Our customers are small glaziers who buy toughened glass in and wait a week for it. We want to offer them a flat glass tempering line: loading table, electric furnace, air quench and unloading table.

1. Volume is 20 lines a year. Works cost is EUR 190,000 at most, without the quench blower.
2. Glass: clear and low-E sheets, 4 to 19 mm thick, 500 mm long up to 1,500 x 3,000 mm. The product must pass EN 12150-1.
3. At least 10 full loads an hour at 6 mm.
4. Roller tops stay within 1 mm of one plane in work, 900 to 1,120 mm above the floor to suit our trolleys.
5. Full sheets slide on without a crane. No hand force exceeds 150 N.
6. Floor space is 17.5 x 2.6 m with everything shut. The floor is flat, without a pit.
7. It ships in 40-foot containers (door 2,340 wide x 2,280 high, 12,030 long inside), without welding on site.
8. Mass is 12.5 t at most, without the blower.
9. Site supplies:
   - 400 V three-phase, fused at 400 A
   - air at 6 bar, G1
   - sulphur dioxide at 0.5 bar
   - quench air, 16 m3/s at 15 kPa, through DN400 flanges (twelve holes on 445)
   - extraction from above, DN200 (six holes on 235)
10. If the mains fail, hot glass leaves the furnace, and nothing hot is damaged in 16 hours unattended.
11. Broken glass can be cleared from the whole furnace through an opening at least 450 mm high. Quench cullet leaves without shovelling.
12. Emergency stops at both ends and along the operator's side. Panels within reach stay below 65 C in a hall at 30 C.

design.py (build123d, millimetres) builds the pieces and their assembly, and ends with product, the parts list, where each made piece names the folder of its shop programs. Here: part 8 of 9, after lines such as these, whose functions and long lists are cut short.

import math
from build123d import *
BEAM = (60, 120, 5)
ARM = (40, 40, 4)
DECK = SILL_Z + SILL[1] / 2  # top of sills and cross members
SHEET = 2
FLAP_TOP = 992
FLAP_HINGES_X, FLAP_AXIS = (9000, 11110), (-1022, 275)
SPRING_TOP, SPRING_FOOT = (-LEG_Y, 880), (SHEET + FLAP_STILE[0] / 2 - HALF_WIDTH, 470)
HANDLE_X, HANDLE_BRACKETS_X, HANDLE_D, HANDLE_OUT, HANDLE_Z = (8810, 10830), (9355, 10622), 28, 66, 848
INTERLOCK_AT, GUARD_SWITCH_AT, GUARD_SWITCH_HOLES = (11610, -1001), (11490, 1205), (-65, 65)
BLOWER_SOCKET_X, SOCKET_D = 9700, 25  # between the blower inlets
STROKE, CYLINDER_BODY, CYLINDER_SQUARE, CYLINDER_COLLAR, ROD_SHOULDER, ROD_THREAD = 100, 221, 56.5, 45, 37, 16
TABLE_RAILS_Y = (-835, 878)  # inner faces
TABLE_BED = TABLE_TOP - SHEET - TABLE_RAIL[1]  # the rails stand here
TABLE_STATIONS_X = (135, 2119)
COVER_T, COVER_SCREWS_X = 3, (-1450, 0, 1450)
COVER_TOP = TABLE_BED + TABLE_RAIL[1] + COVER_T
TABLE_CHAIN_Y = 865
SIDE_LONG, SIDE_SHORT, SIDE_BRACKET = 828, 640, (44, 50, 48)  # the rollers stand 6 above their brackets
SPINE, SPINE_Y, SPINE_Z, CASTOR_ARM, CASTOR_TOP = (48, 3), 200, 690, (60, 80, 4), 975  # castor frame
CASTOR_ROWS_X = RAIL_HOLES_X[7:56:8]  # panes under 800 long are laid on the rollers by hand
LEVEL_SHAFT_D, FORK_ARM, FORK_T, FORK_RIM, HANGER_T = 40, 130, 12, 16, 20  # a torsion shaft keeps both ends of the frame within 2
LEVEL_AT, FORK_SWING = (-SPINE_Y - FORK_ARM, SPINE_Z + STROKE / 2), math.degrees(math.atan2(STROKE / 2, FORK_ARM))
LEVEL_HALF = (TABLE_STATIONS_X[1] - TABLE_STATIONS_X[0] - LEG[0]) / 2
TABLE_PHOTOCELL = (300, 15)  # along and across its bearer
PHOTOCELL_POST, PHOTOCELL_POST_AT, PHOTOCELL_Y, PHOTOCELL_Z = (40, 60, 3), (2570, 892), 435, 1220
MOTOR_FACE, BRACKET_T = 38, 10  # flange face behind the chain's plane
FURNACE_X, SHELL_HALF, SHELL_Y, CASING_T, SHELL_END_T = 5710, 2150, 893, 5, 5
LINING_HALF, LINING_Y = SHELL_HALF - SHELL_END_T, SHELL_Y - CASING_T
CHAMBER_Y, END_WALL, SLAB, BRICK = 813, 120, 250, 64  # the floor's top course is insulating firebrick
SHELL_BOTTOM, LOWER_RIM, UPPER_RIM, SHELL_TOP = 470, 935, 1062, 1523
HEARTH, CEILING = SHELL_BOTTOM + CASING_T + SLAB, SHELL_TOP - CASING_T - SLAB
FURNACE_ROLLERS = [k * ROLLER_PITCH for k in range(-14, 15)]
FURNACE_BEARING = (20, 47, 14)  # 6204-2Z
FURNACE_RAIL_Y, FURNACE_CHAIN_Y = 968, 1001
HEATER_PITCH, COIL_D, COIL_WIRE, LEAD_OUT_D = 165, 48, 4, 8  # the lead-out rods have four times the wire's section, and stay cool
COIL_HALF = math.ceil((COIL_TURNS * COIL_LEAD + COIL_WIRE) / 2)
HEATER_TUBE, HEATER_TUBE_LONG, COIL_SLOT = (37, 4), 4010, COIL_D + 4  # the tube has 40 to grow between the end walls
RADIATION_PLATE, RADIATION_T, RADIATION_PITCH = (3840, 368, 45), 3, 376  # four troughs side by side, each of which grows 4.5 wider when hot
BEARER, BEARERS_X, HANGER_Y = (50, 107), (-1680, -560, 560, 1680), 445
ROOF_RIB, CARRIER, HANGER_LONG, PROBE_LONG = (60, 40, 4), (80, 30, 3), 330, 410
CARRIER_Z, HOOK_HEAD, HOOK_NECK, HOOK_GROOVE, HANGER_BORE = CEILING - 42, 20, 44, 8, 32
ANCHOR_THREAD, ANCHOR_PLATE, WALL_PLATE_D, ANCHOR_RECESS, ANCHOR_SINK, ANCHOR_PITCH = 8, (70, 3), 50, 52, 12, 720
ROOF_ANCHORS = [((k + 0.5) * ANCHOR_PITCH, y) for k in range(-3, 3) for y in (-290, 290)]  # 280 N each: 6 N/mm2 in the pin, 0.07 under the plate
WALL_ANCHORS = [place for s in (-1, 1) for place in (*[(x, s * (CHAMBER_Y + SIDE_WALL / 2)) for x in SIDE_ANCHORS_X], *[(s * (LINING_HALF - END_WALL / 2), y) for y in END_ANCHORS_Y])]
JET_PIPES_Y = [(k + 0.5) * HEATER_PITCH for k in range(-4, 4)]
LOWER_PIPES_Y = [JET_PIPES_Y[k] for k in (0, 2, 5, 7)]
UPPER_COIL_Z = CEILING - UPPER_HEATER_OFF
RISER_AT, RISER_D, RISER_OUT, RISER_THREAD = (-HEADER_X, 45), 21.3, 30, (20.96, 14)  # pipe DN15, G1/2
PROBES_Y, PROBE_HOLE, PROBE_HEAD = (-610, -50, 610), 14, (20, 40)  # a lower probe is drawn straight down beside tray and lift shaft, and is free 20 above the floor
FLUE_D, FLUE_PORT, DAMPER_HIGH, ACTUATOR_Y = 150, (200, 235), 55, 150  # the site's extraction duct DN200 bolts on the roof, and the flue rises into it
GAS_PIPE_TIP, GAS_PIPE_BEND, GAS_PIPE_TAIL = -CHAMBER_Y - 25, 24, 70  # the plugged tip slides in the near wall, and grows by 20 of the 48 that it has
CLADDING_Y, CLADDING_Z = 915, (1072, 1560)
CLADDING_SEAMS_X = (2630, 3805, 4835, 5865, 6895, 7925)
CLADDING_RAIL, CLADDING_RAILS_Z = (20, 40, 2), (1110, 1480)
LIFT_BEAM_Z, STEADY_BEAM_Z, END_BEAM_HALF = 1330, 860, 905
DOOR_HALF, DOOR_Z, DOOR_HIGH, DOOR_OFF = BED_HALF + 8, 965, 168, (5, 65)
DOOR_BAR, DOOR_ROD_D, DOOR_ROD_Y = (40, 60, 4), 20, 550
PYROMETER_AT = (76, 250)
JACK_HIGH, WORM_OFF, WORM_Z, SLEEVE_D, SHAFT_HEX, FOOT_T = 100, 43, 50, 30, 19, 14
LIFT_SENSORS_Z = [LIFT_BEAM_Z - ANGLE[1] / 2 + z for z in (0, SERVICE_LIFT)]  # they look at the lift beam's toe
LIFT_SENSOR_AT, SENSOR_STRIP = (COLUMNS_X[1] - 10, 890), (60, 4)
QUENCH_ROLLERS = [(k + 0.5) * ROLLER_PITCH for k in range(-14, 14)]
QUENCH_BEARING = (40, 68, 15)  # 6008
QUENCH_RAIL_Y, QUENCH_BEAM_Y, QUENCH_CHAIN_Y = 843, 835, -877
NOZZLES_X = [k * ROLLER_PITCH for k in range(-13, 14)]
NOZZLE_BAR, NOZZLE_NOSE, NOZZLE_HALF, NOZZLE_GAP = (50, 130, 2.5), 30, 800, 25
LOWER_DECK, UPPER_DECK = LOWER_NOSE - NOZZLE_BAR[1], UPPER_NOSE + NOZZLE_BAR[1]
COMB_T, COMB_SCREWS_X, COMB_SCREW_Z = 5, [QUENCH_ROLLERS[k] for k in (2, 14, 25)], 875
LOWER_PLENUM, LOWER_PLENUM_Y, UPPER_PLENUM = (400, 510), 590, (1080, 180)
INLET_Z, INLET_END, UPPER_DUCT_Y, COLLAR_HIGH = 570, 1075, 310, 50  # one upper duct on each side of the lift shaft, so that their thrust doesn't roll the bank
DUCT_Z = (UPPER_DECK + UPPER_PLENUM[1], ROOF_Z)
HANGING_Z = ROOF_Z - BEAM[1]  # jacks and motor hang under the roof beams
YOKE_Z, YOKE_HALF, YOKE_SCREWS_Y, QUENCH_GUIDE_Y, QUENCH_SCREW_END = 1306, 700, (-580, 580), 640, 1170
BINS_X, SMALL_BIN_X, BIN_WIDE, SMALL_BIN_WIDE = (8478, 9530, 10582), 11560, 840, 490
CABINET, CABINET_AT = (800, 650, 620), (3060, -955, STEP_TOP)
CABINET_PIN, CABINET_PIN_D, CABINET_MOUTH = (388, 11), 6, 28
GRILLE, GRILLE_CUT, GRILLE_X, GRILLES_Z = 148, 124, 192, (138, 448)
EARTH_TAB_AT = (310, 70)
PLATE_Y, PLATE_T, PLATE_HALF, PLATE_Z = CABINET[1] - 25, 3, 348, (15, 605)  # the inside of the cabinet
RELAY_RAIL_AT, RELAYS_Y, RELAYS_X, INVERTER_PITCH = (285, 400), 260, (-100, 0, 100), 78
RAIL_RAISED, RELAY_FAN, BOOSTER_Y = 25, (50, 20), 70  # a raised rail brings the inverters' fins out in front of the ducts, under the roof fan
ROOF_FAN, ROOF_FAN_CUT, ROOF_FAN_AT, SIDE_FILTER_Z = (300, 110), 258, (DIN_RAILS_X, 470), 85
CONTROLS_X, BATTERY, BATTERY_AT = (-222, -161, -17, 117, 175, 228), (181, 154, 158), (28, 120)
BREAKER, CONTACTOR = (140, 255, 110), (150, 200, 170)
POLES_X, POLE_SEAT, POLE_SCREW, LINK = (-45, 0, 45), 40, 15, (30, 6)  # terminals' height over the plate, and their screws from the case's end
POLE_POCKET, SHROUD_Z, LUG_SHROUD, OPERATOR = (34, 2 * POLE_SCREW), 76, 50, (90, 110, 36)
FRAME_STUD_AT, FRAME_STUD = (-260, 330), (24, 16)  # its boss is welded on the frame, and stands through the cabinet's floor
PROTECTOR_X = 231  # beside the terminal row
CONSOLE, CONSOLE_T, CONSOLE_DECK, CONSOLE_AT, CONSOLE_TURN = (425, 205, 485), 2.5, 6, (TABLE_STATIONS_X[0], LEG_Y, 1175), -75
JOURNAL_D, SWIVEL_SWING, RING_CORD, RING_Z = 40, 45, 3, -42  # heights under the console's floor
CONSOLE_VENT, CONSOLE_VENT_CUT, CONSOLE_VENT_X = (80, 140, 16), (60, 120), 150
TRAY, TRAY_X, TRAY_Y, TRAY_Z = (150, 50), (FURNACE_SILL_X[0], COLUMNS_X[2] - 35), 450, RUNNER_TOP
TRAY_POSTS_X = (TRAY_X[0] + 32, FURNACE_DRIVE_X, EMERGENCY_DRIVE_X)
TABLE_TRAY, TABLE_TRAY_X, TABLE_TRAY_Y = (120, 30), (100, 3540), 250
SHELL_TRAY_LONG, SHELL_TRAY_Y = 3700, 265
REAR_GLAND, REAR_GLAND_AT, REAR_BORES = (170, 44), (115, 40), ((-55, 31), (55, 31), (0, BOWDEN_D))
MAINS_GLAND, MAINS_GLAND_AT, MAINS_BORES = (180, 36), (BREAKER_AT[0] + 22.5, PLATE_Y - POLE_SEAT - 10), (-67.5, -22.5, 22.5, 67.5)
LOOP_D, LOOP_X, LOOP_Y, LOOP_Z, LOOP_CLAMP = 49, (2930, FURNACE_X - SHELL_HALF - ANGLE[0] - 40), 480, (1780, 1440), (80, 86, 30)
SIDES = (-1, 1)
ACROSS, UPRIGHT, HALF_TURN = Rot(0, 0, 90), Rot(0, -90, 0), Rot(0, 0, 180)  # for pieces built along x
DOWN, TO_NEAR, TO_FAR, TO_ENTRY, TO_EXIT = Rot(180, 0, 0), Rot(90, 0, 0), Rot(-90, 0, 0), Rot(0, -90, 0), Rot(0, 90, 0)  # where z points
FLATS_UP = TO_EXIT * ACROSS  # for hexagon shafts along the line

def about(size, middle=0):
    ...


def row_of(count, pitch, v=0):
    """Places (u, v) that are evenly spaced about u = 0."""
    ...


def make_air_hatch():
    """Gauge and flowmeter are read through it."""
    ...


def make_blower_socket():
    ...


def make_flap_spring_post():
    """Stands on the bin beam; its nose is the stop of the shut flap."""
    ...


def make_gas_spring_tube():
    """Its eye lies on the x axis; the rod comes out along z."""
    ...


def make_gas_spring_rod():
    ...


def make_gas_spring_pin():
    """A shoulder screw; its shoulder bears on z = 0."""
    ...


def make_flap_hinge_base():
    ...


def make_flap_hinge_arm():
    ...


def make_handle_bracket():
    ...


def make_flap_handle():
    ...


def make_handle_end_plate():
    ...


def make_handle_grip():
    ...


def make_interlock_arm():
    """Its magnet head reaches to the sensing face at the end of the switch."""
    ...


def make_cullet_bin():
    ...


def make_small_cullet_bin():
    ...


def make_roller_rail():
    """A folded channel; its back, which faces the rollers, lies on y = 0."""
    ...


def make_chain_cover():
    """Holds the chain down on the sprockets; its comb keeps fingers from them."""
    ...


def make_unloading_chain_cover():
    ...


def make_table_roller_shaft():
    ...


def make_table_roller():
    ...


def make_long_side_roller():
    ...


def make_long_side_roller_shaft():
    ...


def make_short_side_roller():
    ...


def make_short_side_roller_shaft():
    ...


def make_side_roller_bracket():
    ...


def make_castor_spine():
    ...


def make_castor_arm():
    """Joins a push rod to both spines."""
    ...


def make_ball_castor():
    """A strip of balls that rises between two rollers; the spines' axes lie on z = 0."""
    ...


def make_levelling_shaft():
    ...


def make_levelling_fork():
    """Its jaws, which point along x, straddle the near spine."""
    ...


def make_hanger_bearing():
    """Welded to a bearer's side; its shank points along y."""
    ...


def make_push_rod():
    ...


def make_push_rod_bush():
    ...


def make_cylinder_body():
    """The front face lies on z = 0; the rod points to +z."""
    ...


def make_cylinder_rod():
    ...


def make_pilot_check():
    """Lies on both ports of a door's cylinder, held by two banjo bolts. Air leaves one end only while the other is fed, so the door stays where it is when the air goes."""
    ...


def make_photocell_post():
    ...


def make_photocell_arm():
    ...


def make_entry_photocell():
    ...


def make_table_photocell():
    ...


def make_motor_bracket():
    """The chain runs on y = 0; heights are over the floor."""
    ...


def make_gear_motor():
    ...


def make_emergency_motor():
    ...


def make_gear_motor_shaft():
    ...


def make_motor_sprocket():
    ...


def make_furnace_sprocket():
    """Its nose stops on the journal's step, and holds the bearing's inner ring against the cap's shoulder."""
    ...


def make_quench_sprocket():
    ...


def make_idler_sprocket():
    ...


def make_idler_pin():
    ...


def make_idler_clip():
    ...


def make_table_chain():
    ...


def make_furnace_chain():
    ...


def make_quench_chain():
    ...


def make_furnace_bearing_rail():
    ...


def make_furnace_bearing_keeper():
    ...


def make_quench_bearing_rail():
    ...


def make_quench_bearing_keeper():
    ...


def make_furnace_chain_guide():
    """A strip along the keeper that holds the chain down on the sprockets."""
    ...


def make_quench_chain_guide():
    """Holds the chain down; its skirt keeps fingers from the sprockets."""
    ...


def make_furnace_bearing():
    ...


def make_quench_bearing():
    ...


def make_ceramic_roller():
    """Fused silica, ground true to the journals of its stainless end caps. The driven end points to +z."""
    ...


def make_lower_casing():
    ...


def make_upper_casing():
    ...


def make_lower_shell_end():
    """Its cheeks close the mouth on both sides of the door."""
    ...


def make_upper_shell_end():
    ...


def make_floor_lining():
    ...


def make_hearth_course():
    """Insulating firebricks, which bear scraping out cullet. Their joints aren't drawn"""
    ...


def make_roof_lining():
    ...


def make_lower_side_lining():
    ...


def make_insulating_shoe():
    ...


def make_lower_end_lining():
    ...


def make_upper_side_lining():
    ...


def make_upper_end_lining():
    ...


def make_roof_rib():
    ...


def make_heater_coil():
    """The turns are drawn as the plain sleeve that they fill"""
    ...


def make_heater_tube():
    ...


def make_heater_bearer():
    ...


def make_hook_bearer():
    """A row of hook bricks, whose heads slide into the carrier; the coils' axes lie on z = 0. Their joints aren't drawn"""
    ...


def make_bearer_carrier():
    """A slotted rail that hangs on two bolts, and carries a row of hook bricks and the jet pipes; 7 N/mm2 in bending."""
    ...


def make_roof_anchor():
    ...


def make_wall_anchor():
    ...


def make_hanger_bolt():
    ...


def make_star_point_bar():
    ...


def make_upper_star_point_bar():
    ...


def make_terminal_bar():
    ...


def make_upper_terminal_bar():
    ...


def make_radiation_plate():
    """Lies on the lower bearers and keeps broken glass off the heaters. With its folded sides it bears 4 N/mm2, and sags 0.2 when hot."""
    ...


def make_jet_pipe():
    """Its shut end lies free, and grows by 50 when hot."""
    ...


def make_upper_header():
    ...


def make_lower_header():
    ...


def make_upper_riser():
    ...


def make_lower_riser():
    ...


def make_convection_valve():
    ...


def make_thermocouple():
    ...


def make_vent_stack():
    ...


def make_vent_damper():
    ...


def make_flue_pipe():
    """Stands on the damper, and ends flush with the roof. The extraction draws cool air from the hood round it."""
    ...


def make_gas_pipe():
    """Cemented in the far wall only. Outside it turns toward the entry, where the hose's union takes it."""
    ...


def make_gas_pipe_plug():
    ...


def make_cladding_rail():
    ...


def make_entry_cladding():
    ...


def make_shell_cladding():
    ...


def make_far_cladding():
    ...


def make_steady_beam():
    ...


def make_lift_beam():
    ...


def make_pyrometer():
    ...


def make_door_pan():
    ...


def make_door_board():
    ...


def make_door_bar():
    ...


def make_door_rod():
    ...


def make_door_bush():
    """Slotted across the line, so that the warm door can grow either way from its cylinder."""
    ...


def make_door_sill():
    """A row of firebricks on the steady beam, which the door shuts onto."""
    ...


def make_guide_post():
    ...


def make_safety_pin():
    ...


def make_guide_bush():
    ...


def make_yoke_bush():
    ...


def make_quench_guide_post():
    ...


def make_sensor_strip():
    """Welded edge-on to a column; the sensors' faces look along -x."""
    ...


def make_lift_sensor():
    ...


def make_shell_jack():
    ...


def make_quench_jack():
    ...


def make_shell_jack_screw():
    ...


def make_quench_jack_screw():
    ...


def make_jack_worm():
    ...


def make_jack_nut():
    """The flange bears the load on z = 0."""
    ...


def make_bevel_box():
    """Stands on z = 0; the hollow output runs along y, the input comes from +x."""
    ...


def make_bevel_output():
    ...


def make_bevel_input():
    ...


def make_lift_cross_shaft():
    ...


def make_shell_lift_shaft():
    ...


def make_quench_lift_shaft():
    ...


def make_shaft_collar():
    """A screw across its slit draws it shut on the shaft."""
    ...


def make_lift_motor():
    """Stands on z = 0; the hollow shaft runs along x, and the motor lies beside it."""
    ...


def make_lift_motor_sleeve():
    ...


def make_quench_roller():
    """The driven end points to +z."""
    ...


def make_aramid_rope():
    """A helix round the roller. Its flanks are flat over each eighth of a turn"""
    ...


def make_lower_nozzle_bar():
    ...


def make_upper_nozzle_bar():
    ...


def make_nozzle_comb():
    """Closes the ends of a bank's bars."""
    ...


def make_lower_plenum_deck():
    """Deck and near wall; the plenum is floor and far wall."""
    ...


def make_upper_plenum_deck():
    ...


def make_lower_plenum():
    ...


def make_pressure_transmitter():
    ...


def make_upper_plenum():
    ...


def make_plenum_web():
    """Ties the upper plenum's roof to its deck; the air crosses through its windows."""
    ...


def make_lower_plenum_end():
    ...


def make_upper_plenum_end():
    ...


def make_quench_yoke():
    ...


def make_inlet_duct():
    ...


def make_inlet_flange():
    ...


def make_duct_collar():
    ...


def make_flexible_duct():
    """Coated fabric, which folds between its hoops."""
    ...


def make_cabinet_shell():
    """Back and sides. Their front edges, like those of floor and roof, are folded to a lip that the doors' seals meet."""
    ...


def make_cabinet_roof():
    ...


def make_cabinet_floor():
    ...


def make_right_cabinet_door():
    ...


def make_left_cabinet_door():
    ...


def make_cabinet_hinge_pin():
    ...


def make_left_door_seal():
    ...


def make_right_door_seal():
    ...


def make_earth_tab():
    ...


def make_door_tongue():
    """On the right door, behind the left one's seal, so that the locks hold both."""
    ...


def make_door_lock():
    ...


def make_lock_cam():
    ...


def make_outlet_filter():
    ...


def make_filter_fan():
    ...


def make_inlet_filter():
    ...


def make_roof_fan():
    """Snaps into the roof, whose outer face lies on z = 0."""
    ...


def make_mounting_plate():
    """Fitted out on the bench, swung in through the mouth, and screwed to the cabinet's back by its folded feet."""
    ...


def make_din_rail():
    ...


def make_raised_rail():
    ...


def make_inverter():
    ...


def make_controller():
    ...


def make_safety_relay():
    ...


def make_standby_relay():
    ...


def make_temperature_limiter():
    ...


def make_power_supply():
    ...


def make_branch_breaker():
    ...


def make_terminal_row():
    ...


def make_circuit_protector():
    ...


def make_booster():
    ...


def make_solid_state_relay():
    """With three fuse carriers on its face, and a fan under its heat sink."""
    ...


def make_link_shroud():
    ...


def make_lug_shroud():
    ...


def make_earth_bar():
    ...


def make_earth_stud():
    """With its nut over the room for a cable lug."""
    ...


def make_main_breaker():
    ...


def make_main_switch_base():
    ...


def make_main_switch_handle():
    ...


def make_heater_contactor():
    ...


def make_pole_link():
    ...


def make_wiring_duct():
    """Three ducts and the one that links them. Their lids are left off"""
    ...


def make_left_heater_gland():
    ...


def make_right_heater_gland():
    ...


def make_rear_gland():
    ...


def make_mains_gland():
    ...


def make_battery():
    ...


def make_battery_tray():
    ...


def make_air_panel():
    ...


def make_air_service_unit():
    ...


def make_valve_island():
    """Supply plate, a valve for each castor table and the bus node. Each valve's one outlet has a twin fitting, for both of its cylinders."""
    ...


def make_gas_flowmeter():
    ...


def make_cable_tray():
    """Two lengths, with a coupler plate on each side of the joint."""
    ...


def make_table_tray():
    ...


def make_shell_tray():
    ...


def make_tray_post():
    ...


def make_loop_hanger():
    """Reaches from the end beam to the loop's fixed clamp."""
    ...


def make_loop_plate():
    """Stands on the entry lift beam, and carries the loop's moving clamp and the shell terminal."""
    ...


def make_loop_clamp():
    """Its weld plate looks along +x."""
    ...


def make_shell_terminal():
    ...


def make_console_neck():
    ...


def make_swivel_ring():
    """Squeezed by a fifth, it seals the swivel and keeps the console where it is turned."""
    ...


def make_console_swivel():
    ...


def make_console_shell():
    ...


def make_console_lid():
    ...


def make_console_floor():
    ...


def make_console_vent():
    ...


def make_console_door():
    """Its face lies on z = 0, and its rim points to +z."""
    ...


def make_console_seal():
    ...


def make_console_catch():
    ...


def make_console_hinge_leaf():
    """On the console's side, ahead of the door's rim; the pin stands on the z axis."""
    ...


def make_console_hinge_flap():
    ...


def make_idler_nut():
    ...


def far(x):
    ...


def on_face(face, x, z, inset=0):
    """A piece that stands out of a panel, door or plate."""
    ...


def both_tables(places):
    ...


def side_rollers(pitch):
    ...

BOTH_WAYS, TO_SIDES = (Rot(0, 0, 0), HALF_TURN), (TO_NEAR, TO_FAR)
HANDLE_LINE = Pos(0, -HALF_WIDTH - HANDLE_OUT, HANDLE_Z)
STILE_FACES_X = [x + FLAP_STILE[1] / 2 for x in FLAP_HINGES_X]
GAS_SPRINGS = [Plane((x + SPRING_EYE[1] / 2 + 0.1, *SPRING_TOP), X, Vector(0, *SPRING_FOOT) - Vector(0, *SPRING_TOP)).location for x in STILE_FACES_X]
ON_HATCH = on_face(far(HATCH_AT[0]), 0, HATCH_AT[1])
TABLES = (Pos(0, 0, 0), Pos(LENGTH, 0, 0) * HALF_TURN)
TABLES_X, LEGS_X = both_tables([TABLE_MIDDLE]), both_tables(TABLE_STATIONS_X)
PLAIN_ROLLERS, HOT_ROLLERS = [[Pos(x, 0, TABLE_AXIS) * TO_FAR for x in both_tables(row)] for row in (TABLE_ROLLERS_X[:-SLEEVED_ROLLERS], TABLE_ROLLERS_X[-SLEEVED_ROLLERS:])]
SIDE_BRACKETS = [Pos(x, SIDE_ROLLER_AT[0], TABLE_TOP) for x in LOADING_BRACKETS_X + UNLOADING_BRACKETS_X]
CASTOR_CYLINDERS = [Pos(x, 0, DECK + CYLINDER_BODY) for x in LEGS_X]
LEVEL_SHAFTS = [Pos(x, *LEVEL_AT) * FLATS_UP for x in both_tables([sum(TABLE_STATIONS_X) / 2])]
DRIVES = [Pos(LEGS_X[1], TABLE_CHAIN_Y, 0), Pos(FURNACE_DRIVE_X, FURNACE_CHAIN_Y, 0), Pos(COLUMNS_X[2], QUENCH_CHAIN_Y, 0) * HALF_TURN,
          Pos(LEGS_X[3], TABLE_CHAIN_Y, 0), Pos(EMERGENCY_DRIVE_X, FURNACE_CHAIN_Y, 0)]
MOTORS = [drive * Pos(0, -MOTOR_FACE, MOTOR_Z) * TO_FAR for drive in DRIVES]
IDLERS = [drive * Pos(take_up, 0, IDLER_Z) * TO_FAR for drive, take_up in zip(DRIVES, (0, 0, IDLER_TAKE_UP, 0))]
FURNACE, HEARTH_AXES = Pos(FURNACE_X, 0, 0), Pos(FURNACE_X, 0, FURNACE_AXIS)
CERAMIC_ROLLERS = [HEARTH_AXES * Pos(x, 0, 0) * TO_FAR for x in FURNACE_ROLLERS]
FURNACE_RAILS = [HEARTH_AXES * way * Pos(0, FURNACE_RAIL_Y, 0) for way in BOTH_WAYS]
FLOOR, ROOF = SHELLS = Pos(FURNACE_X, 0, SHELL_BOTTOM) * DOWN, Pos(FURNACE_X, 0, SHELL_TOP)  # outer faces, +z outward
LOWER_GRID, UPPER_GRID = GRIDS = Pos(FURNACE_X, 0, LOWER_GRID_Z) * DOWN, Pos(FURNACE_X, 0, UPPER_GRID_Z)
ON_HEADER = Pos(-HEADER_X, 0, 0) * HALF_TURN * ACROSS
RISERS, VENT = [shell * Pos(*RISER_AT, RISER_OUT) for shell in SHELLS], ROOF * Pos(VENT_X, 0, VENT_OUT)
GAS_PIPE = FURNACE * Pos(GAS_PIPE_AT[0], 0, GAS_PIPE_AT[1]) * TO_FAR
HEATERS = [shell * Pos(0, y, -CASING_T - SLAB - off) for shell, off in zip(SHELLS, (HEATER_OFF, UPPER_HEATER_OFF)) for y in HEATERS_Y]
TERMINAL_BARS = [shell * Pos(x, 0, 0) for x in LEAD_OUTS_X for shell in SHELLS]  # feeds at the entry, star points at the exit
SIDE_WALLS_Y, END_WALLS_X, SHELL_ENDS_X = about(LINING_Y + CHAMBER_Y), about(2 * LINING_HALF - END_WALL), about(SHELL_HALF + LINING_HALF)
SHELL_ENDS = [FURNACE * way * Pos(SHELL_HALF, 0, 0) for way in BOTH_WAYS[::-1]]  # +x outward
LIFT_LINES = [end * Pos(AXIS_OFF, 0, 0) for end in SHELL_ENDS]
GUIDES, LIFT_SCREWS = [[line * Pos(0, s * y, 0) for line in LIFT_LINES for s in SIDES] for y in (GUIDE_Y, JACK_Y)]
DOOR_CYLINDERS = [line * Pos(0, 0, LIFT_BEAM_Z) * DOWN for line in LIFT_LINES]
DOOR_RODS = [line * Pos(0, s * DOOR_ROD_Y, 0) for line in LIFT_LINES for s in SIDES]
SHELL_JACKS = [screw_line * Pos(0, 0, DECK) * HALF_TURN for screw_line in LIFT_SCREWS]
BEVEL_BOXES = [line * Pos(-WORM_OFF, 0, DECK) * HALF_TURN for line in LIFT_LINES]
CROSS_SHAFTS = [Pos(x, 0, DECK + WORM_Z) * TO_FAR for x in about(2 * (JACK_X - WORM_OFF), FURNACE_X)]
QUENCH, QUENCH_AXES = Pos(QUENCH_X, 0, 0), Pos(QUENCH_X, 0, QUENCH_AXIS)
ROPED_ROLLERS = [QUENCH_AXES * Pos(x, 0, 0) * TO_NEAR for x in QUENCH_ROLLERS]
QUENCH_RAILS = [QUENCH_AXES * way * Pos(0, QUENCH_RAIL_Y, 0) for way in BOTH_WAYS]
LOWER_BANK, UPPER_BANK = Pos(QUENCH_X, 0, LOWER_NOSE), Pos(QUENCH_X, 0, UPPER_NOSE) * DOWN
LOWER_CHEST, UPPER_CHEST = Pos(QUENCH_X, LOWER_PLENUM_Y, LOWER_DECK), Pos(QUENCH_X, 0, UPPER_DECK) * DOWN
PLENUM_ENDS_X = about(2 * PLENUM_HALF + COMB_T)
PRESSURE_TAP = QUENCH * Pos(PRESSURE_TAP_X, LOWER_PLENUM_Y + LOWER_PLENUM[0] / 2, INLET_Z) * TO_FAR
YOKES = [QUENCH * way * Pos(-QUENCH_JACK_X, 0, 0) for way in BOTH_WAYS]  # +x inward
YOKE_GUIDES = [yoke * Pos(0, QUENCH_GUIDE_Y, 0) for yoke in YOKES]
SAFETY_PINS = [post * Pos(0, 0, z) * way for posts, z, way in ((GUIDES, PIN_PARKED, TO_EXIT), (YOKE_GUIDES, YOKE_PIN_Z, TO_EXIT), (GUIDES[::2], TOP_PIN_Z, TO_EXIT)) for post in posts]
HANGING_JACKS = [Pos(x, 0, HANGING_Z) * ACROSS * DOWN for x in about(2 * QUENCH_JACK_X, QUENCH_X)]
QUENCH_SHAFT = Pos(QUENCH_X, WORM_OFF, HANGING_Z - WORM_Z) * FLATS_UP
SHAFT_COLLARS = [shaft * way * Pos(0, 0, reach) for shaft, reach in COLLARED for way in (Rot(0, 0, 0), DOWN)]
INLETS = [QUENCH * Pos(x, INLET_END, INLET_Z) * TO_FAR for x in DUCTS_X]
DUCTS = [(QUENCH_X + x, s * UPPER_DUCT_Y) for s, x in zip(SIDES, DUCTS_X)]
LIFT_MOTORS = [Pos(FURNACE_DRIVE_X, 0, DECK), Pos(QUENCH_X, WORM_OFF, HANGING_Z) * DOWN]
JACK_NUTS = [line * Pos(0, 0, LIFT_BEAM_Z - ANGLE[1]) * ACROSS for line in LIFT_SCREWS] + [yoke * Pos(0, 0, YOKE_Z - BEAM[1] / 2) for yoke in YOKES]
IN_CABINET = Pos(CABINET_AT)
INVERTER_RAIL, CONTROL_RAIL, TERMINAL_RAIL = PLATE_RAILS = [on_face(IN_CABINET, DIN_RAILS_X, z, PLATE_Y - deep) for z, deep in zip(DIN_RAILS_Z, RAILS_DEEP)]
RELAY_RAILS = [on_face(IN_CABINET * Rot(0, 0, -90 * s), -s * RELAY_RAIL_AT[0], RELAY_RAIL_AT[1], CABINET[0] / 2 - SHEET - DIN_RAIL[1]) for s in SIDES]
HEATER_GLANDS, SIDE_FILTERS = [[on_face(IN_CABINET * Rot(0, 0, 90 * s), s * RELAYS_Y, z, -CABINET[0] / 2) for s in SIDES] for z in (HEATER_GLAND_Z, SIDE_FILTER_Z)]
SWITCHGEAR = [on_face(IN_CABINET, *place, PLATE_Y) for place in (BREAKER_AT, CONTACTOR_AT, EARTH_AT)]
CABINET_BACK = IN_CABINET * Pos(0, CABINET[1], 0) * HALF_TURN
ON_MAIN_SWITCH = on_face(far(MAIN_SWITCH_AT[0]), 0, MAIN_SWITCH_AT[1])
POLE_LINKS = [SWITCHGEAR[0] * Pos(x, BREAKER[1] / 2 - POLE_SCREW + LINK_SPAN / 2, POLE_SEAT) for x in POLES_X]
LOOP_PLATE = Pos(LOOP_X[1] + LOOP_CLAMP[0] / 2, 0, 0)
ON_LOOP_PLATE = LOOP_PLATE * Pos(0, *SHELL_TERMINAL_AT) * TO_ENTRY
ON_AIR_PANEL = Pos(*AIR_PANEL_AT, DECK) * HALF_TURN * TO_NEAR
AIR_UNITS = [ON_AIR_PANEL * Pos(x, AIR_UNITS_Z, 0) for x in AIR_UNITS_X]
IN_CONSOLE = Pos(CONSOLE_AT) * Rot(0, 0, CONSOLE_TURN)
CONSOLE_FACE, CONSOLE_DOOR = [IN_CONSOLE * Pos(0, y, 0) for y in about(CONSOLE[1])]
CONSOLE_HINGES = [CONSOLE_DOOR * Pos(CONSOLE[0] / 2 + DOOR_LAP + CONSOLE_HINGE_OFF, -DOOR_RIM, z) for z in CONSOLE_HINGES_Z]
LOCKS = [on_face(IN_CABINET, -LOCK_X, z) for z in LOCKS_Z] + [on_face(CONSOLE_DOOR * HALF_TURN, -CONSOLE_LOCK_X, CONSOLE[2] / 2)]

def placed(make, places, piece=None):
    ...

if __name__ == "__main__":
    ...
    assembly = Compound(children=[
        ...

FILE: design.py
        *placed(make_flap_spring_post, [Pos(x, 0, 0) for x in STILE_FACES_X]),  # Flap spring post
        *placed(make_gas_spring_tube, GAS_SPRINGS),  # Gas spring tube
        *placed(make_gas_spring_rod, GAS_SPRINGS),  # Gas spring rod
        *placed(make_gas_spring_pin, [Pos(x, *end) * TO_EXIT for end in (SPRING_TOP, SPRING_FOOT) for x in STILE_FACES_X]),  # Gas spring pin
        *placed(make_flap_hinge_base, [Pos(x, *FLAP_AXIS) for x in FLAP_HINGES_X]),  # Flap hinge base
        *placed(make_flap_hinge_arm, [Pos(x, *FLAP_AXIS) for x in FLAP_HINGES_X]),  # Flap hinge arm
        *placed(make_handle_bracket, [HANDLE_LINE * Pos(x, 0, 0) for x in HANDLE_BRACKETS_X]),  # Handle bracket
        *placed(make_flap_handle, [HANDLE_LINE * Pos(HANDLE_X[0], 0, 0) * TO_EXIT]),  # Flap handle
        *placed(make_handle_end_plate, [HANDLE_LINE * Pos(HANDLE_X[1], 0, 0)]),  # Handle end plate
        *placed(make_handle_grip, [HANDLE_LINE * Pos(HANDLE_X[0], 0, 0) * TO_EXIT]),  # Handle grip
        *placed(make_interlock_arm, [Pos(*INTERLOCK_AT, FLAP_TOP)]),  # Interlock arm
        *placed(make_cullet_bin, [Pos(x, 0, 0) for x in BINS_X]),  # Cullet bin
        *placed(make_small_cullet_bin, [Pos(SMALL_BIN_X, 0, 0)]),  # Small cullet bin

        *placed(make_roller_rail, [Pos(x, y, TABLE_BED) * way for x in TABLES_X for y, way in zip(TABLE_RAILS_Y, BOTH_WAYS[::-1])]),  # Roller rail
        *placed(make_chain_cover, [Pos(x, TABLE_RAILS_Y[1], COVER_TOP - COVER_T) for x in TABLES_X[:1]]),  # Chain cover
        *placed(make_unloading_chain_cover, [Pos(x, TABLE_RAILS_Y[1], COVER_TOP - COVER_T) for x in TABLES_X[1:]]),  # Unloading chain cover
        *placed(make_table_roller_shaft, PLAIN_ROLLERS + HOT_ROLLERS),  # Table roller shaft
        *placed(make_table_roller, PLAIN_ROLLERS),  # Table roller
        *placed(make_table_roller, HOT_ROLLERS, "Sleeved roller"),  # Sleeved roller
        *placed(make_long_side_roller, side_rollers(SIDE_LONG)),  # Long side roller
        *placed(make_long_side_roller_shaft, side_rollers(SIDE_LONG)),  # Long side roller shaft
        *placed(make_short_side_roller, side_rollers(SIDE_SHORT)),  # Short side roller
        *placed(make_short_side_roller_shaft, side_rollers(SIDE_SHORT)),  # Short side roller shaft
        *placed(make_side_roller_bracket, SIDE_BRACKETS),  # Side roller bracket
        *placed(make_castor_spine, [table * Pos(0, s * SPINE_Y, SPINE_Z) for table in TABLES for s in SIDES]),  # Castor spine
        *placed(make_castor_arm, [Pos(x, 0, SPINE_Z) * ACROSS for x in LEGS_X]),  # Castor arm
        *placed(make_ball_castor, [Pos(x, 0, SPINE_Z) * ACROSS for x in both_tables(CASTOR_ROWS_X)]),  # Ball castor
        *placed(make_levelling_shaft, LEVEL_SHAFTS),  # Levelling shaft
        *placed(make_levelling_fork, [shaft * Pos(0, 0, s * (LEVEL_HALF - HANGER_T - FORK_T / 2 - 0.3)) * Rot(0, 0, -FORK_SWING) for shaft in LEVEL_SHAFTS for s in SIDES]),  # Levelling fork
        *placed(make_hanger_bearing, [shaft * Pos(0, 0, s * (LEVEL_HALF - HANGER_T / 2)) for shaft in LEVEL_SHAFTS for s in SIDES]),  # Hanger bearing
        *placed(make_push_rod, [cylinder * Pos(0, 0, ROD_SHOULDER) for cylinder in CASTOR_CYLINDERS]),  # Push rod
        *placed(make_push_rod_bush, [Pos(x, 0, TABLE_BED) for x in LEGS_X]),  # Push rod bush
        *placed(make_cylinder_body, CASTOR_CYLINDERS + DOOR_CYLINDERS),  # Cylinder body
        *placed(make_cylinder_rod, CASTOR_CYLINDERS + [cylinder * Pos(0, 0, STROKE) for cylinder in DOOR_CYLINDERS]),  # Cylinder rod
        *placed(make_pilot_check, DOOR_CYLINDERS),  # Pilot check
        *placed(make_photocell_post, [Pos(*PHOTOCELL_POST_AT, COVER_TOP) * UPRIGHT]),
        *placed(make_photocell_arm, [Pos(PHOTOCELL_POST_AT[0], PHOTOCELL_Y, PHOTOCELL_Z + ARM[1] / 2) * ACROSS]),
        *placed(make_entry_photocell, [Pos(PHOTOCELL_POST_AT[0], PHOTOCELL_Y, PHOTOCELL_Z) * DOWN]),
        *placed(make_table_photocell, [table * Pos(TABLE_STATIONS_X[0] + TABLE_PHOTOCELL[1], TABLE_PHOTOCELL[0], TABLE_BED) for table in TABLES]),

        *placed(make_motor_bracket, DRIVES),  # Motor bracket
        *placed(make_gear_motor, MOTORS[:-1]),  # Gear motor
        *placed(make_gear_motor_shaft, MOTORS[:-1]),  # Gear motor shaft
        *placed(make_emergency_motor, MOTORS[-1:]),  # Emergency motor
        *placed(make_gear_motor_shaft, MOTORS[-1:], "Emergency motor shaft"),  # Emergency motor shaft

        *placed(make_motor_sprocket, [motor * Pos(0, 0, MOTOR_FACE) for motor in MOTORS]),  # Motor sprocket
        *placed(make_idler_sprocket, IDLERS),  # Idler sprocket
        *placed(make_idler_pin, IDLERS),  # Idler pin
        *placed(make_idler_clip, IDLERS),  # Idler clip
        *placed(make_idler_nut, [idler * Pos(0, 0, -MOTOR_FACE) * DOWN for idler in IDLERS]),  # Idler nut
        *placed(make_table_chain, [Pos(0, TABLE_CHAIN_Y, 0) * table for table in TABLES]),  # Table chain
        *placed(make_furnace_chain, [FURNACE * Pos(0, FURNACE_CHAIN_Y, 0)]),  # Furnace chain
        *placed(make_quench_chain, [QUENCH * Pos(0, QUENCH_CHAIN_Y, 0)]),  # Quench chain

        *placed(make_furnace_bearing_rail, FURNACE_RAILS),  # Furnace bearing rail
        *placed(make_furnace_bearing_keeper, FURNACE_RAILS),  # Furnace bearing keeper
        *placed(make_furnace_chain_guide, FURNACE_RAILS[:1]),  # Furnace chain guide
        *placed(make_furnace_bearing, [rail * Pos(x, -FURNACE_BEARING[2] / 2, 0) * TO_FAR for rail in FURNACE_RAILS for x in FURNACE_ROLLERS]),  # Furnace bearing
        *placed(make_ceramic_roller, CERAMIC_ROLLERS),  # Ceramic roller
        *placed(make_furnace_sprocket, [roller * Pos(0, 0, FURNACE_CHAIN_Y) for roller in CERAMIC_ROLLERS]),  # Furnace sprocket
        *placed(make_lower_casing, [FLOOR]),  # Lower casing
        *placed(make_upper_casing, [ROOF]),  # Upper casing
        *placed(make_lower_shell_end, [FURNACE * Pos(x, 0, SHELL_BOTTOM) for x in SHELL_ENDS_X]),  # Lower shell end
        *placed(make_upper_shell_end, [FURNACE * Pos(x, 0, UPPER_RIM) for x in SHELL_ENDS_X]),  # Upper shell end
        *placed(make_floor_lining, [FLOOR * Pos(0, 0, -CASING_T)]),  # Floor lining
        *placed(make_hearth_course, [FLOOR * Pos(0, 0, BRICK - CASING_T - SLAB)]),  # Hearth course
        *placed(make_roof_lining, [ROOF * Pos(0, 0, -CASING_T)]),  # Roof lining
        *placed(make_lower_side_lining, [HEARTH_AXES * Pos(0, y, 0) for y in SIDE_WALLS_Y]),  # Lower side lining
        *placed(make_insulating_shoe, [HEARTH_AXES * Pos(0, y, 0) for y in SIDE_WALLS_Y]),  # Insulating shoe
        *placed(make_lower_end_lining, [FURNACE * Pos(x, 0, HEARTH) for x in END_WALLS_X]),  # Lower end lining
        *placed(make_upper_side_lining, [FURNACE * Pos(0, y, UPPER_RIM) for y in SIDE_WALLS_Y]),  # Upper side lining
        *placed(make_upper_end_lining, [FURNACE * Pos(x, 0, UPPER_RIM) for x in END_WALLS_X]),  # Upper end lining
        *placed(make_roof_anchor, [FURNACE * Pos(*place, CEILING) * DOWN for place in ROOF_ANCHORS]),  # Roof anchor
        *placed(make_wall_anchor, [FURNACE * Pos(*place, UPPER_RIM + ANCHOR_SINK) * DOWN for place in WALL_ANCHORS]),  # Wall anchor
        *placed(make_roof_rib, [ROOF * Pos(x, 0, ROOF_RIB[1] / 2) * ACROSS for x in BEARERS_X]),  # Roof rib
        *placed(make_heater_coil, [heater * Pos(-COIL_HALF, 0, 0) * TO_EXIT for heater in HEATERS]),  # Heater coil
        *placed(make_heater_tube, [Pos(0, 0, COIL_WIRE + (HEATER_TUBE[0] - COIL_D) / 2) * heater * TO_EXIT for heater in HEATERS]),  # Heater tube
        *placed(make_heater_bearer, [FURNACE * Pos(x, 0, HEARTH) for x in BEARERS_X]),  # Heater bearer
        *placed(make_hook_bearer, [FURNACE * Pos(x, 0, UPPER_COIL_Z) for x in BEARERS_X]),  # Hook bearer
        *placed(make_bearer_carrier, [FURNACE * Pos(x, 0, CARRIER_Z) * ACROSS for x in BEARERS_X]),  # Bearer carrier
        *placed(make_hanger_bolt, [FURNACE * Pos(x, s * HANGER_Y, CARRIER_Z + CARRIER[1] / 2 - CARRIER[2]) * DOWN for x in BEARERS_X for s in SIDES]),  # Hanger bolt
        *placed(make_terminal_bar, TERMINAL_BARS[:1]),  # Terminal bar
        *placed(make_upper_terminal_bar, TERMINAL_BARS[1:2]),  # Upper terminal bar
        *placed(make_star_point_bar, TERMINAL_BARS[2:3]),  # Star point bar
        *placed(make_upper_star_point_bar, TERMINAL_BARS[3:]),  # Upper star point bar
        *placed(make_radiation_plate, [FURNACE * Pos(0, y, HEARTH + BEARER[1]) for y, _ in row_of(4, RADIATION_PITCH)]),  # Radiation plate
        *placed(make_jet_pipe, [grid * Pos(0, y, 0) for grid, row in zip(GRIDS, (LOWER_PIPES_Y, JET_PIPES_Y)) for y in row]),  # Jet pipe
        *placed(make_lower_header, [LOWER_GRID * ON_HEADER]),  # Lower header
        *placed(make_upper_header, [UPPER_GRID * ON_HEADER]),  # Upper header
        *placed(make_lower_riser, RISERS[:1]),  # Lower riser
        *placed(make_upper_riser, RISERS[1:]),  # Upper riser
        *placed(make_convection_valve, [end * Pos(0, 0, -RISER_THREAD[1]) for end in RISERS]),  # Convection valve
        *placed(make_thermocouple, [shell * Pos(0, y, 0) for shell in SHELLS for y in PROBES_Y]),  # Thermocouple
        *placed(make_vent_stack, [VENT]),  # Vent stack
        *placed(make_vent_damper, [VENT]),  # Vent damper
        *placed(make_flue_pipe, [VENT * Pos(0, 0, DAMPER_HIGH)]),  # Flue pipe
        *placed(make_gas_pipe, [GAS_PIPE]),  # Gas pipe
        *placed(make_gas_pipe_plug, [GAS_PIPE * Pos(0, 0, GAS_PIPE_TIP)]),  # Gas pipe plug
        *placed(make_cladding_rail, [Pos(CLADDING_SEAMS_X[0], -SHELL_Y - CLADDING_RAIL[0] / 2, z) for z in CLADDING_RAILS_Z]),  # Cladding rail
        *placed(make_entry_cladding, [Pos(CLADDING_SEAMS_X[0], -CLADDING_Y, 0)]),  # Entry cladding
        *placed(make_shell_cladding, [Pos(x, -CLADDING_Y, 0) for x in CLADDING_SEAMS_X[1:-1]]),  # Shell cladding
        *placed(make_far_cladding, [FURNACE * Pos(x, CLADDING_Y, 0) * HALF_TURN for x in (0, LINING_HALF)]),  # Far cladding
        *placed(make_steady_beam, [end * Pos(0, 0, STEADY_BEAM_Z) for end in SHELL_ENDS]),  # Steady beam
        *placed(make_lift_beam, [end * Pos(0, 0, LIFT_BEAM_Z) for end in SHELL_ENDS]),  # Lift beam
        *placed(make_pyrometer, [SHELL_ENDS[1] * Pos(*PYROMETER_AT, LIFT_BEAM_Z)]),  # Pyrometer
        *placed(make_door_pan, [end * Pos(0, 0, DOOR_Z) for end in SHELL_ENDS]),  # Door pan
        *placed(make_door_sill, [end * Pos(0, 0, STEADY_BEAM_Z) for end in SHELL_ENDS]),  # Door sill
        *placed(make_door_board, [end * Pos(0, 0, DOOR_Z) for end in SHELL_ENDS]),  # Door board
        *placed(make_door_bar, [line * Pos(0, 0, DOOR_Z + DOOR_HIGH + DOOR_BAR[1] / 2) * ACROSS for line in LIFT_LINES]),  # Door bar
        *placed(make_door_rod, [rod * Pos(0, 0, DOOR_Z + DOOR_HIGH + DOOR_BAR[1]) for rod in DOOR_RODS]),  # Door rod
        *placed(make_door_bush, [rod * Pos(0, 0, LIFT_BEAM_Z) for rod in DOOR_RODS]),  # Door bush
        *placed(make_guide_post, [guide * Pos(0, 0, STEADY_BEAM_Z) for guide in GUIDES]),  # Guide post
        *placed(make_guide_bush, [line * Pos(0, 0, z) for lines, z in ((LIFT_SCREWS, STEADY_BEAM_Z), (GUIDES, LIFT_BEAM_Z)) for line in lines]),  # Guide bush
        *placed(make_quench_guide_post, [guide * Pos(0, 0, HANGING_Z) for guide in YOKE_GUIDES]),  # Quench guide post
        *placed(make_yoke_bush, [guide * Pos(0, 0, YOKE_Z + BEAM[1] / 2) for guide in YOKE_GUIDES]),  # Yoke bush
        *placed(make_safety_pin, SAFETY_PINS),  # Safety pin
        *placed(make_shell_jack, SHELL_JACKS),  # Shell jack
        *placed(make_shell_jack_screw, SHELL_JACKS),  # Shell jack screw
        *placed(make_quench_jack, HANGING_JACKS),  # Quench jack
        *placed(make_quench_jack_screw, HANGING_JACKS),  # Quench jack screw
        *placed(make_jack_worm, [jack * Pos(WORM_OFF, 0, WORM_Z) * TO_FAR for jack in SHELL_JACKS + HANGING_JACKS]),  # Jack worm
        *placed(make_jack_nut, JACK_NUTS),  # Jack nut
        *placed(make_bevel_box, BEVEL_BOXES),  # Bevel box
        *placed(make_bevel_input, [box * Pos(0, 0, WORM_Z) * FLATS_UP for box in BEVEL_BOXES]),  # Bevel input
        *placed(make_bevel_output, CROSS_SHAFTS),  # Bevel output
        *placed(make_lift_cross_shaft, CROSS_SHAFTS),  # Lift cross shaft
        *placed(make_shell_lift_shaft, [FURNACE * Pos(0, 0, DECK + WORM_Z) * FLATS_UP]),  # Shell lift shaft
        *placed(make_quench_lift_shaft, [QUENCH_SHAFT]),  # Quench lift shaft
        *placed(make_shaft_collar, SHAFT_COLLARS),  # Shaft collar
        *placed(make_lift_motor, LIFT_MOTORS),  # Lift motor
        *placed(make_lift_motor_sleeve, [motor * Pos(0, 0, WORM_Z) * FLATS_UP for motor in LIFT_MOTORS]),  # Lift motor sleeve

        *placed(make_sensor_strip, [Pos(LIFT_SENSOR_AT[0], 0, 0)]),  # Sensor strip
        *placed(make_lift_sensor, [Pos(*LIFT_SENSOR_AT, z) * TO_EXIT for z in LIFT_SENSORS_Z]),  # Lift sensor

        *placed(make_quench_bearing_rail, QUENCH_RAILS),  # Quench bearing rail
        *placed(make_quench_bearing_keeper, QUENCH_RAILS),  # Quench bearing keeper
        *placed(make_quench_chain_guide, QUENCH_RAILS[1:]),  # Quench chain guide
        *placed(make_quench_bearing, [rail * Pos(x, -QUENCH_BEARING[2] / 2, 0) * TO_FAR for rail in QUENCH_RAILS for x in QUENCH_ROLLERS]),  # Quench bearing
        *placed(make_quench_roller, ROPED_ROLLERS),  # Quench roller
        *placed(make_aramid_rope, ROPED_ROLLERS),  # Aramid rope
        *placed(make_quench_sprocket, [roller * Pos(0, 0, -QUENCH_CHAIN_Y) for roller in ROPED_ROLLERS]),  # Quench sprocket
        *placed(make_lower_nozzle_bar, [LOWER_BANK * Pos(x, 0, 0) for x in NOZZLES_X]),  # Lower nozzle bar
        *placed(make_upper_nozzle_bar, [UPPER_BANK * Pos(x, 0, 0) for x in NOZZLES_X]),  # Upper nozzle bar
        *placed(make_nozzle_comb, [bank * Pos(0, y, 0) for bank in (LOWER_BANK, UPPER_BANK) for y in about(2 * NOZZLE_HALF + COMB_T)]),  # Nozzle comb
        *placed(make_lower_plenum_deck, [LOWER_CHEST]),  # Lower plenum deck
        *placed(make_lower_plenum, [LOWER_CHEST]),  # Lower plenum
        *placed(make_lower_plenum_end, [LOWER_CHEST * Pos(x, 0, 0) for x in PLENUM_ENDS_X]),  # Lower plenum end
        *placed(make_pressure_transmitter, [PRESSURE_TAP]),  # Pressure transmitter
        *placed(make_upper_plenum_deck, [UPPER_CHEST]),  # Upper plenum deck
        *placed(make_upper_plenum, [UPPER_CHEST]),  # Upper plenum
        *placed(make_plenum_web, [UPPER_CHEST * Pos(0, 0, -UPPER_PLENUM[1] / 2)]),  # Plenum web
        *placed(make_upper_plenum_end, [QUENCH * Pos(x, 0, UPPER_DECK) for x in PLENUM_ENDS_X]),  # Upper plenum end
        *placed(make_quench_yoke, [yoke * Pos(0, 0, YOKE_Z) * ACROSS for yoke in YOKES]),  # Quench yoke
        *placed(make_inlet_duct, INLETS),  # Inlet duct
        *placed(make_inlet_flange, INLETS),  # Inlet flange
        *placed(make_duct_collar, [Pos(*duct, z) for z in (DUCT_Z[0], DUCT_Z[1] - COLLAR_HIGH) for duct in DUCTS]),  # Duct collar
        *placed(make_flexible_duct, [Pos(*duct, DUCT_Z[0]) for duct in DUCTS]),  # Flexible duct

        *placed(make_cabinet_shell, [IN_CABINET]),  # Cabinet shell
        *placed(make_cabinet_floor, [IN_CABINET]),  # Cabinet floor
        *placed(make_cabinet_roof, [IN_CABINET * Pos(0, 0, CABINET[2]) * HALF_TURN * DOWN]),  # Cabinet roof
        *placed(make_left_cabinet_door, [IN_CABINET]),  # Left cabinet door
        *placed(make_right_cabinet_door, [IN_CABINET]),  # Right cabinet door
        *placed(make_door_tongue, [IN_CABINET]),  # Door tongue
        *placed(make_left_door_seal, [IN_CABINET]),  # Left door seal
        *placed(make_right_door_seal, [IN_CABINET]),  # Right door seal
        *placed(make_earth_tab, [IN_CABINET * Pos(s * EARTH_TAB_AT[0], SHEET, EARTH_TAB_AT[1]) * TO_FAR for s in SIDES]),  # Earth tab
        *placed(make_cabinet_hinge_pin, [IN_CABINET * Pos(s * CABINET_PIN[0], CABINET_PIN[1], 0) for s in SIDES]),  # Cabinet hinge pin
        *placed(make_door_lock, LOCKS),  # Door lock
        *placed(make_lock_cam, [lock * Rot(0, 0, angle) for lock, angle in zip(LOCKS, (-90, 90, 0))]),  # Lock cam
        *placed(make_filter_fan, [on_face(IN_CABINET, s * GRILLE_X, GRILLES_Z[0]) for s in SIDES]),  # Filter fan
        *placed(make_outlet_filter, [on_face(IN_CABINET, s * GRILLE_X, GRILLES_Z[1]) for s in SIDES]),  # Outlet filter
        *placed(make_inlet_filter, SIDE_FILTERS),  # Inlet filter
        *placed(make_roof_fan, [IN_CABINET * Pos(*ROOF_FAN_AT, CABINET[2])]),  # Roof fan
        *placed(make_mounting_plate, [IN_CABINET]),  # Mounting plate
        *placed(make_raised_rail, [INVERTER_RAIL]),  # Raised rail
        *placed(make_din_rail, PLATE_RAILS[1:] + RELAY_RAILS, "DIN rail"),  # DIN rail
        *placed(make_inverter, [INVERTER_RAIL * Pos((k + 0.5) * INVERTER_PITCH, 0, 0) for k in range(-3, 3)]),  # Inverter
        *placed(make_branch_breaker, [CONTROL_RAIL * Pos(CONTROLS_X[0], 0, 0)]),  # Branch breaker
        *placed(make_power_supply, [CONTROL_RAIL * Pos(CONTROLS_X[1], 0, 0)]),  # Power supply
        *placed(make_controller, [CONTROL_RAIL * Pos(CONTROLS_X[2], 0, 0)]),  # Controller
        *placed(make_temperature_limiter, [CONTROL_RAIL * Pos(CONTROLS_X[3], 0, 0)]),  # Temperature limiter
        *placed(make_safety_relay, [CONTROL_RAIL * Pos(CONTROLS_X[4], 0, 0)]),  # Safety relay
        *placed(make_standby_relay, [CONTROL_RAIL * Pos(CONTROLS_X[5], 0, 0)]),  # Standby relay
        *placed(make_terminal_row, [TERMINAL_RAIL]),  # Terminal row
        *placed(make_circuit_protector, [TERMINAL_RAIL * Pos(PROTECTOR_X, 0, 0)]),  # Circuit protector
        *placed(make_solid_state_relay, [rail * Pos(x + s * (RELAY_RAIL_AT[0] - RELAYS_Y), 0, 0) for s, rail in zip(SIDES, RELAY_RAILS) for x in RELAYS_X]),  # Solid state relay
        *placed(make_booster, [RELAY_RAILS[1] * Pos(RELAY_RAIL_AT[0] - BOOSTER_Y, 0, 0)]),  # Booster
        *placed(make_main_breaker, SWITCHGEAR[:1]),  # Main breaker
        *placed(make_heater_contactor, SWITCHGEAR[1:2]),  # Heater contactor
        *placed(make_pole_link, POLE_LINKS),  # Pole link
        *placed(make_link_shroud, [POLE_LINKS[1] * Pos(0, 0, -POLE_SEAT)]),  # Link shroud
        *placed(make_lug_shroud, [SWITCHGEAR[0] * Pos(0, -(BREAKER[1] + LUG_SHROUD) / 2, 0)]),  # Lug shroud
        *placed(make_earth_bar, SWITCHGEAR[2:]),  # Earth bar
        *placed(make_earth_stud, [IN_CABINET * Pos(*FRAME_STUD_AT)]),  # Earth stud
        *placed(make_wiring_duct, [on_face(IN_CABINET, 0, 0, PLATE_Y)]),  # Wiring duct
        *placed(make_left_heater_gland, HEATER_GLANDS[:1]),  # Left heater gland
        *placed(make_right_heater_gland, HEATER_GLANDS[1:]),  # Right heater gland
        *placed(make_rear_gland, [on_face(CABINET_BACK, -REAR_GLAND_AT[0], REAR_GLAND_AT[1])]),  # Rear gland
        *placed(make_mains_gland, [IN_CABINET * Pos(*MAINS_GLAND_AT) * DOWN]),  # Mains gland
        *placed(make_table_tray, [Pos(x, TABLE_TRAY_Y, DECK) for x in both_tables([sum(TABLE_TRAY_X) / 2])]),  # Table tray
        *placed(make_cable_tray, [Pos(sum(TRAY_X) / 2, TRAY_Y, TRAY_Z)]),  # Cable tray
        *placed(make_shell_tray, [ROOF * Pos(0, SHELL_TRAY_Y, ROOF_RIB[1])]),  # Shell tray
        *placed(make_tray_post, [Pos(x, TRAY_Y, DECK) * UPRIGHT for x in TRAY_POSTS_X]),  # Tray post
        *placed(make_loop_hanger, [Pos(0, LOOP_Y - LOOP_CLAMP[0] / 2, 0)]),  # Loop hanger
        *placed(make_loop_clamp, [Pos(x, LOOP_Y, z) * Rot(0, 0, angle) for x, z, angle in zip(LOOP_X, LOOP_Z, (-90, 0))]),  # Loop clamp
        *placed(make_loop_plate, [LOOP_PLATE * Pos(0, 0, LIFT_BEAM_Z)]),  # Loop plate
        *placed(make_shell_terminal, [ON_LOOP_PLATE]),  # Shell terminal
        *placed(make_battery_tray, [IN_CABINET * Pos(*BATTERY_AT, SHEET)]),  # Battery tray
        *placed(make_battery, [IN_CABINET * Pos(*BATTERY_AT, 2 * SHEET)]),  # Battery
        *placed(make_air_panel, [ON_AIR_PANEL]),  # Air panel
        *placed(make_air_service_unit, AIR_UNITS[:1]),  # Air service unit
        *placed(make_valve_island, AIR_UNITS[1:2]),  # Valve island
        *placed(make_gas_flowmeter, AIR_UNITS[2:]),  # Gas flowmeter
        *placed(make_main_switch_base, [ON_MAIN_SWITCH]),  # Main switch base
        *placed(make_main_switch_handle, [ON_MAIN_SWITCH]),  # Main switch handle
        *placed(make_air_hatch, [ON_HATCH]),  # Air hatch
        *placed(make_blower_socket, [on_face(far(BLOWER_SOCKET_X), 0, INLET_Z)]),  # Blower socket

        *placed(make_console_neck, [IN_CONSOLE]),  # Console neck
        *placed(make_swivel_ring, [IN_CONSOLE * Pos(0, 0, RING_Z)]),  # Swivel ring
        *placed(make_console_swivel, [IN_CONSOLE]),  # Console swivel
        *placed(make_console_vent, [IN_CONSOLE * Pos(CONSOLE_VENT_X, 0, 0) * DOWN]),  # Console vent
        *placed(make_console_floor, [IN_CONSOLE]),  # Console floor
        *placed(make_console_shell, [IN_CONSOLE]),  # Console shell
        *placed(make_console_lid, [IN_CONSOLE * Pos(0, 0, CONSOLE[2] - CONSOLE_DECK)]),  # Console lid
        *placed(make_console_catch, [IN_CONSOLE]),  # Console catch
        *placed(make_console_door, [on_face(CONSOLE_DOOR, 0, CONSOLE[2] / 2)]),  # Console door
        *placed(make_console_seal, [on_face(CONSOLE_DOOR, 0, CONSOLE[2] / 2)]),  # Console seal
        *placed(make_console_hinge_leaf, CONSOLE_HINGES),  # Console hinge leaf
        *placed(make_console_hinge_flap, CONSOLE_HINGES),  # Console hinge flap
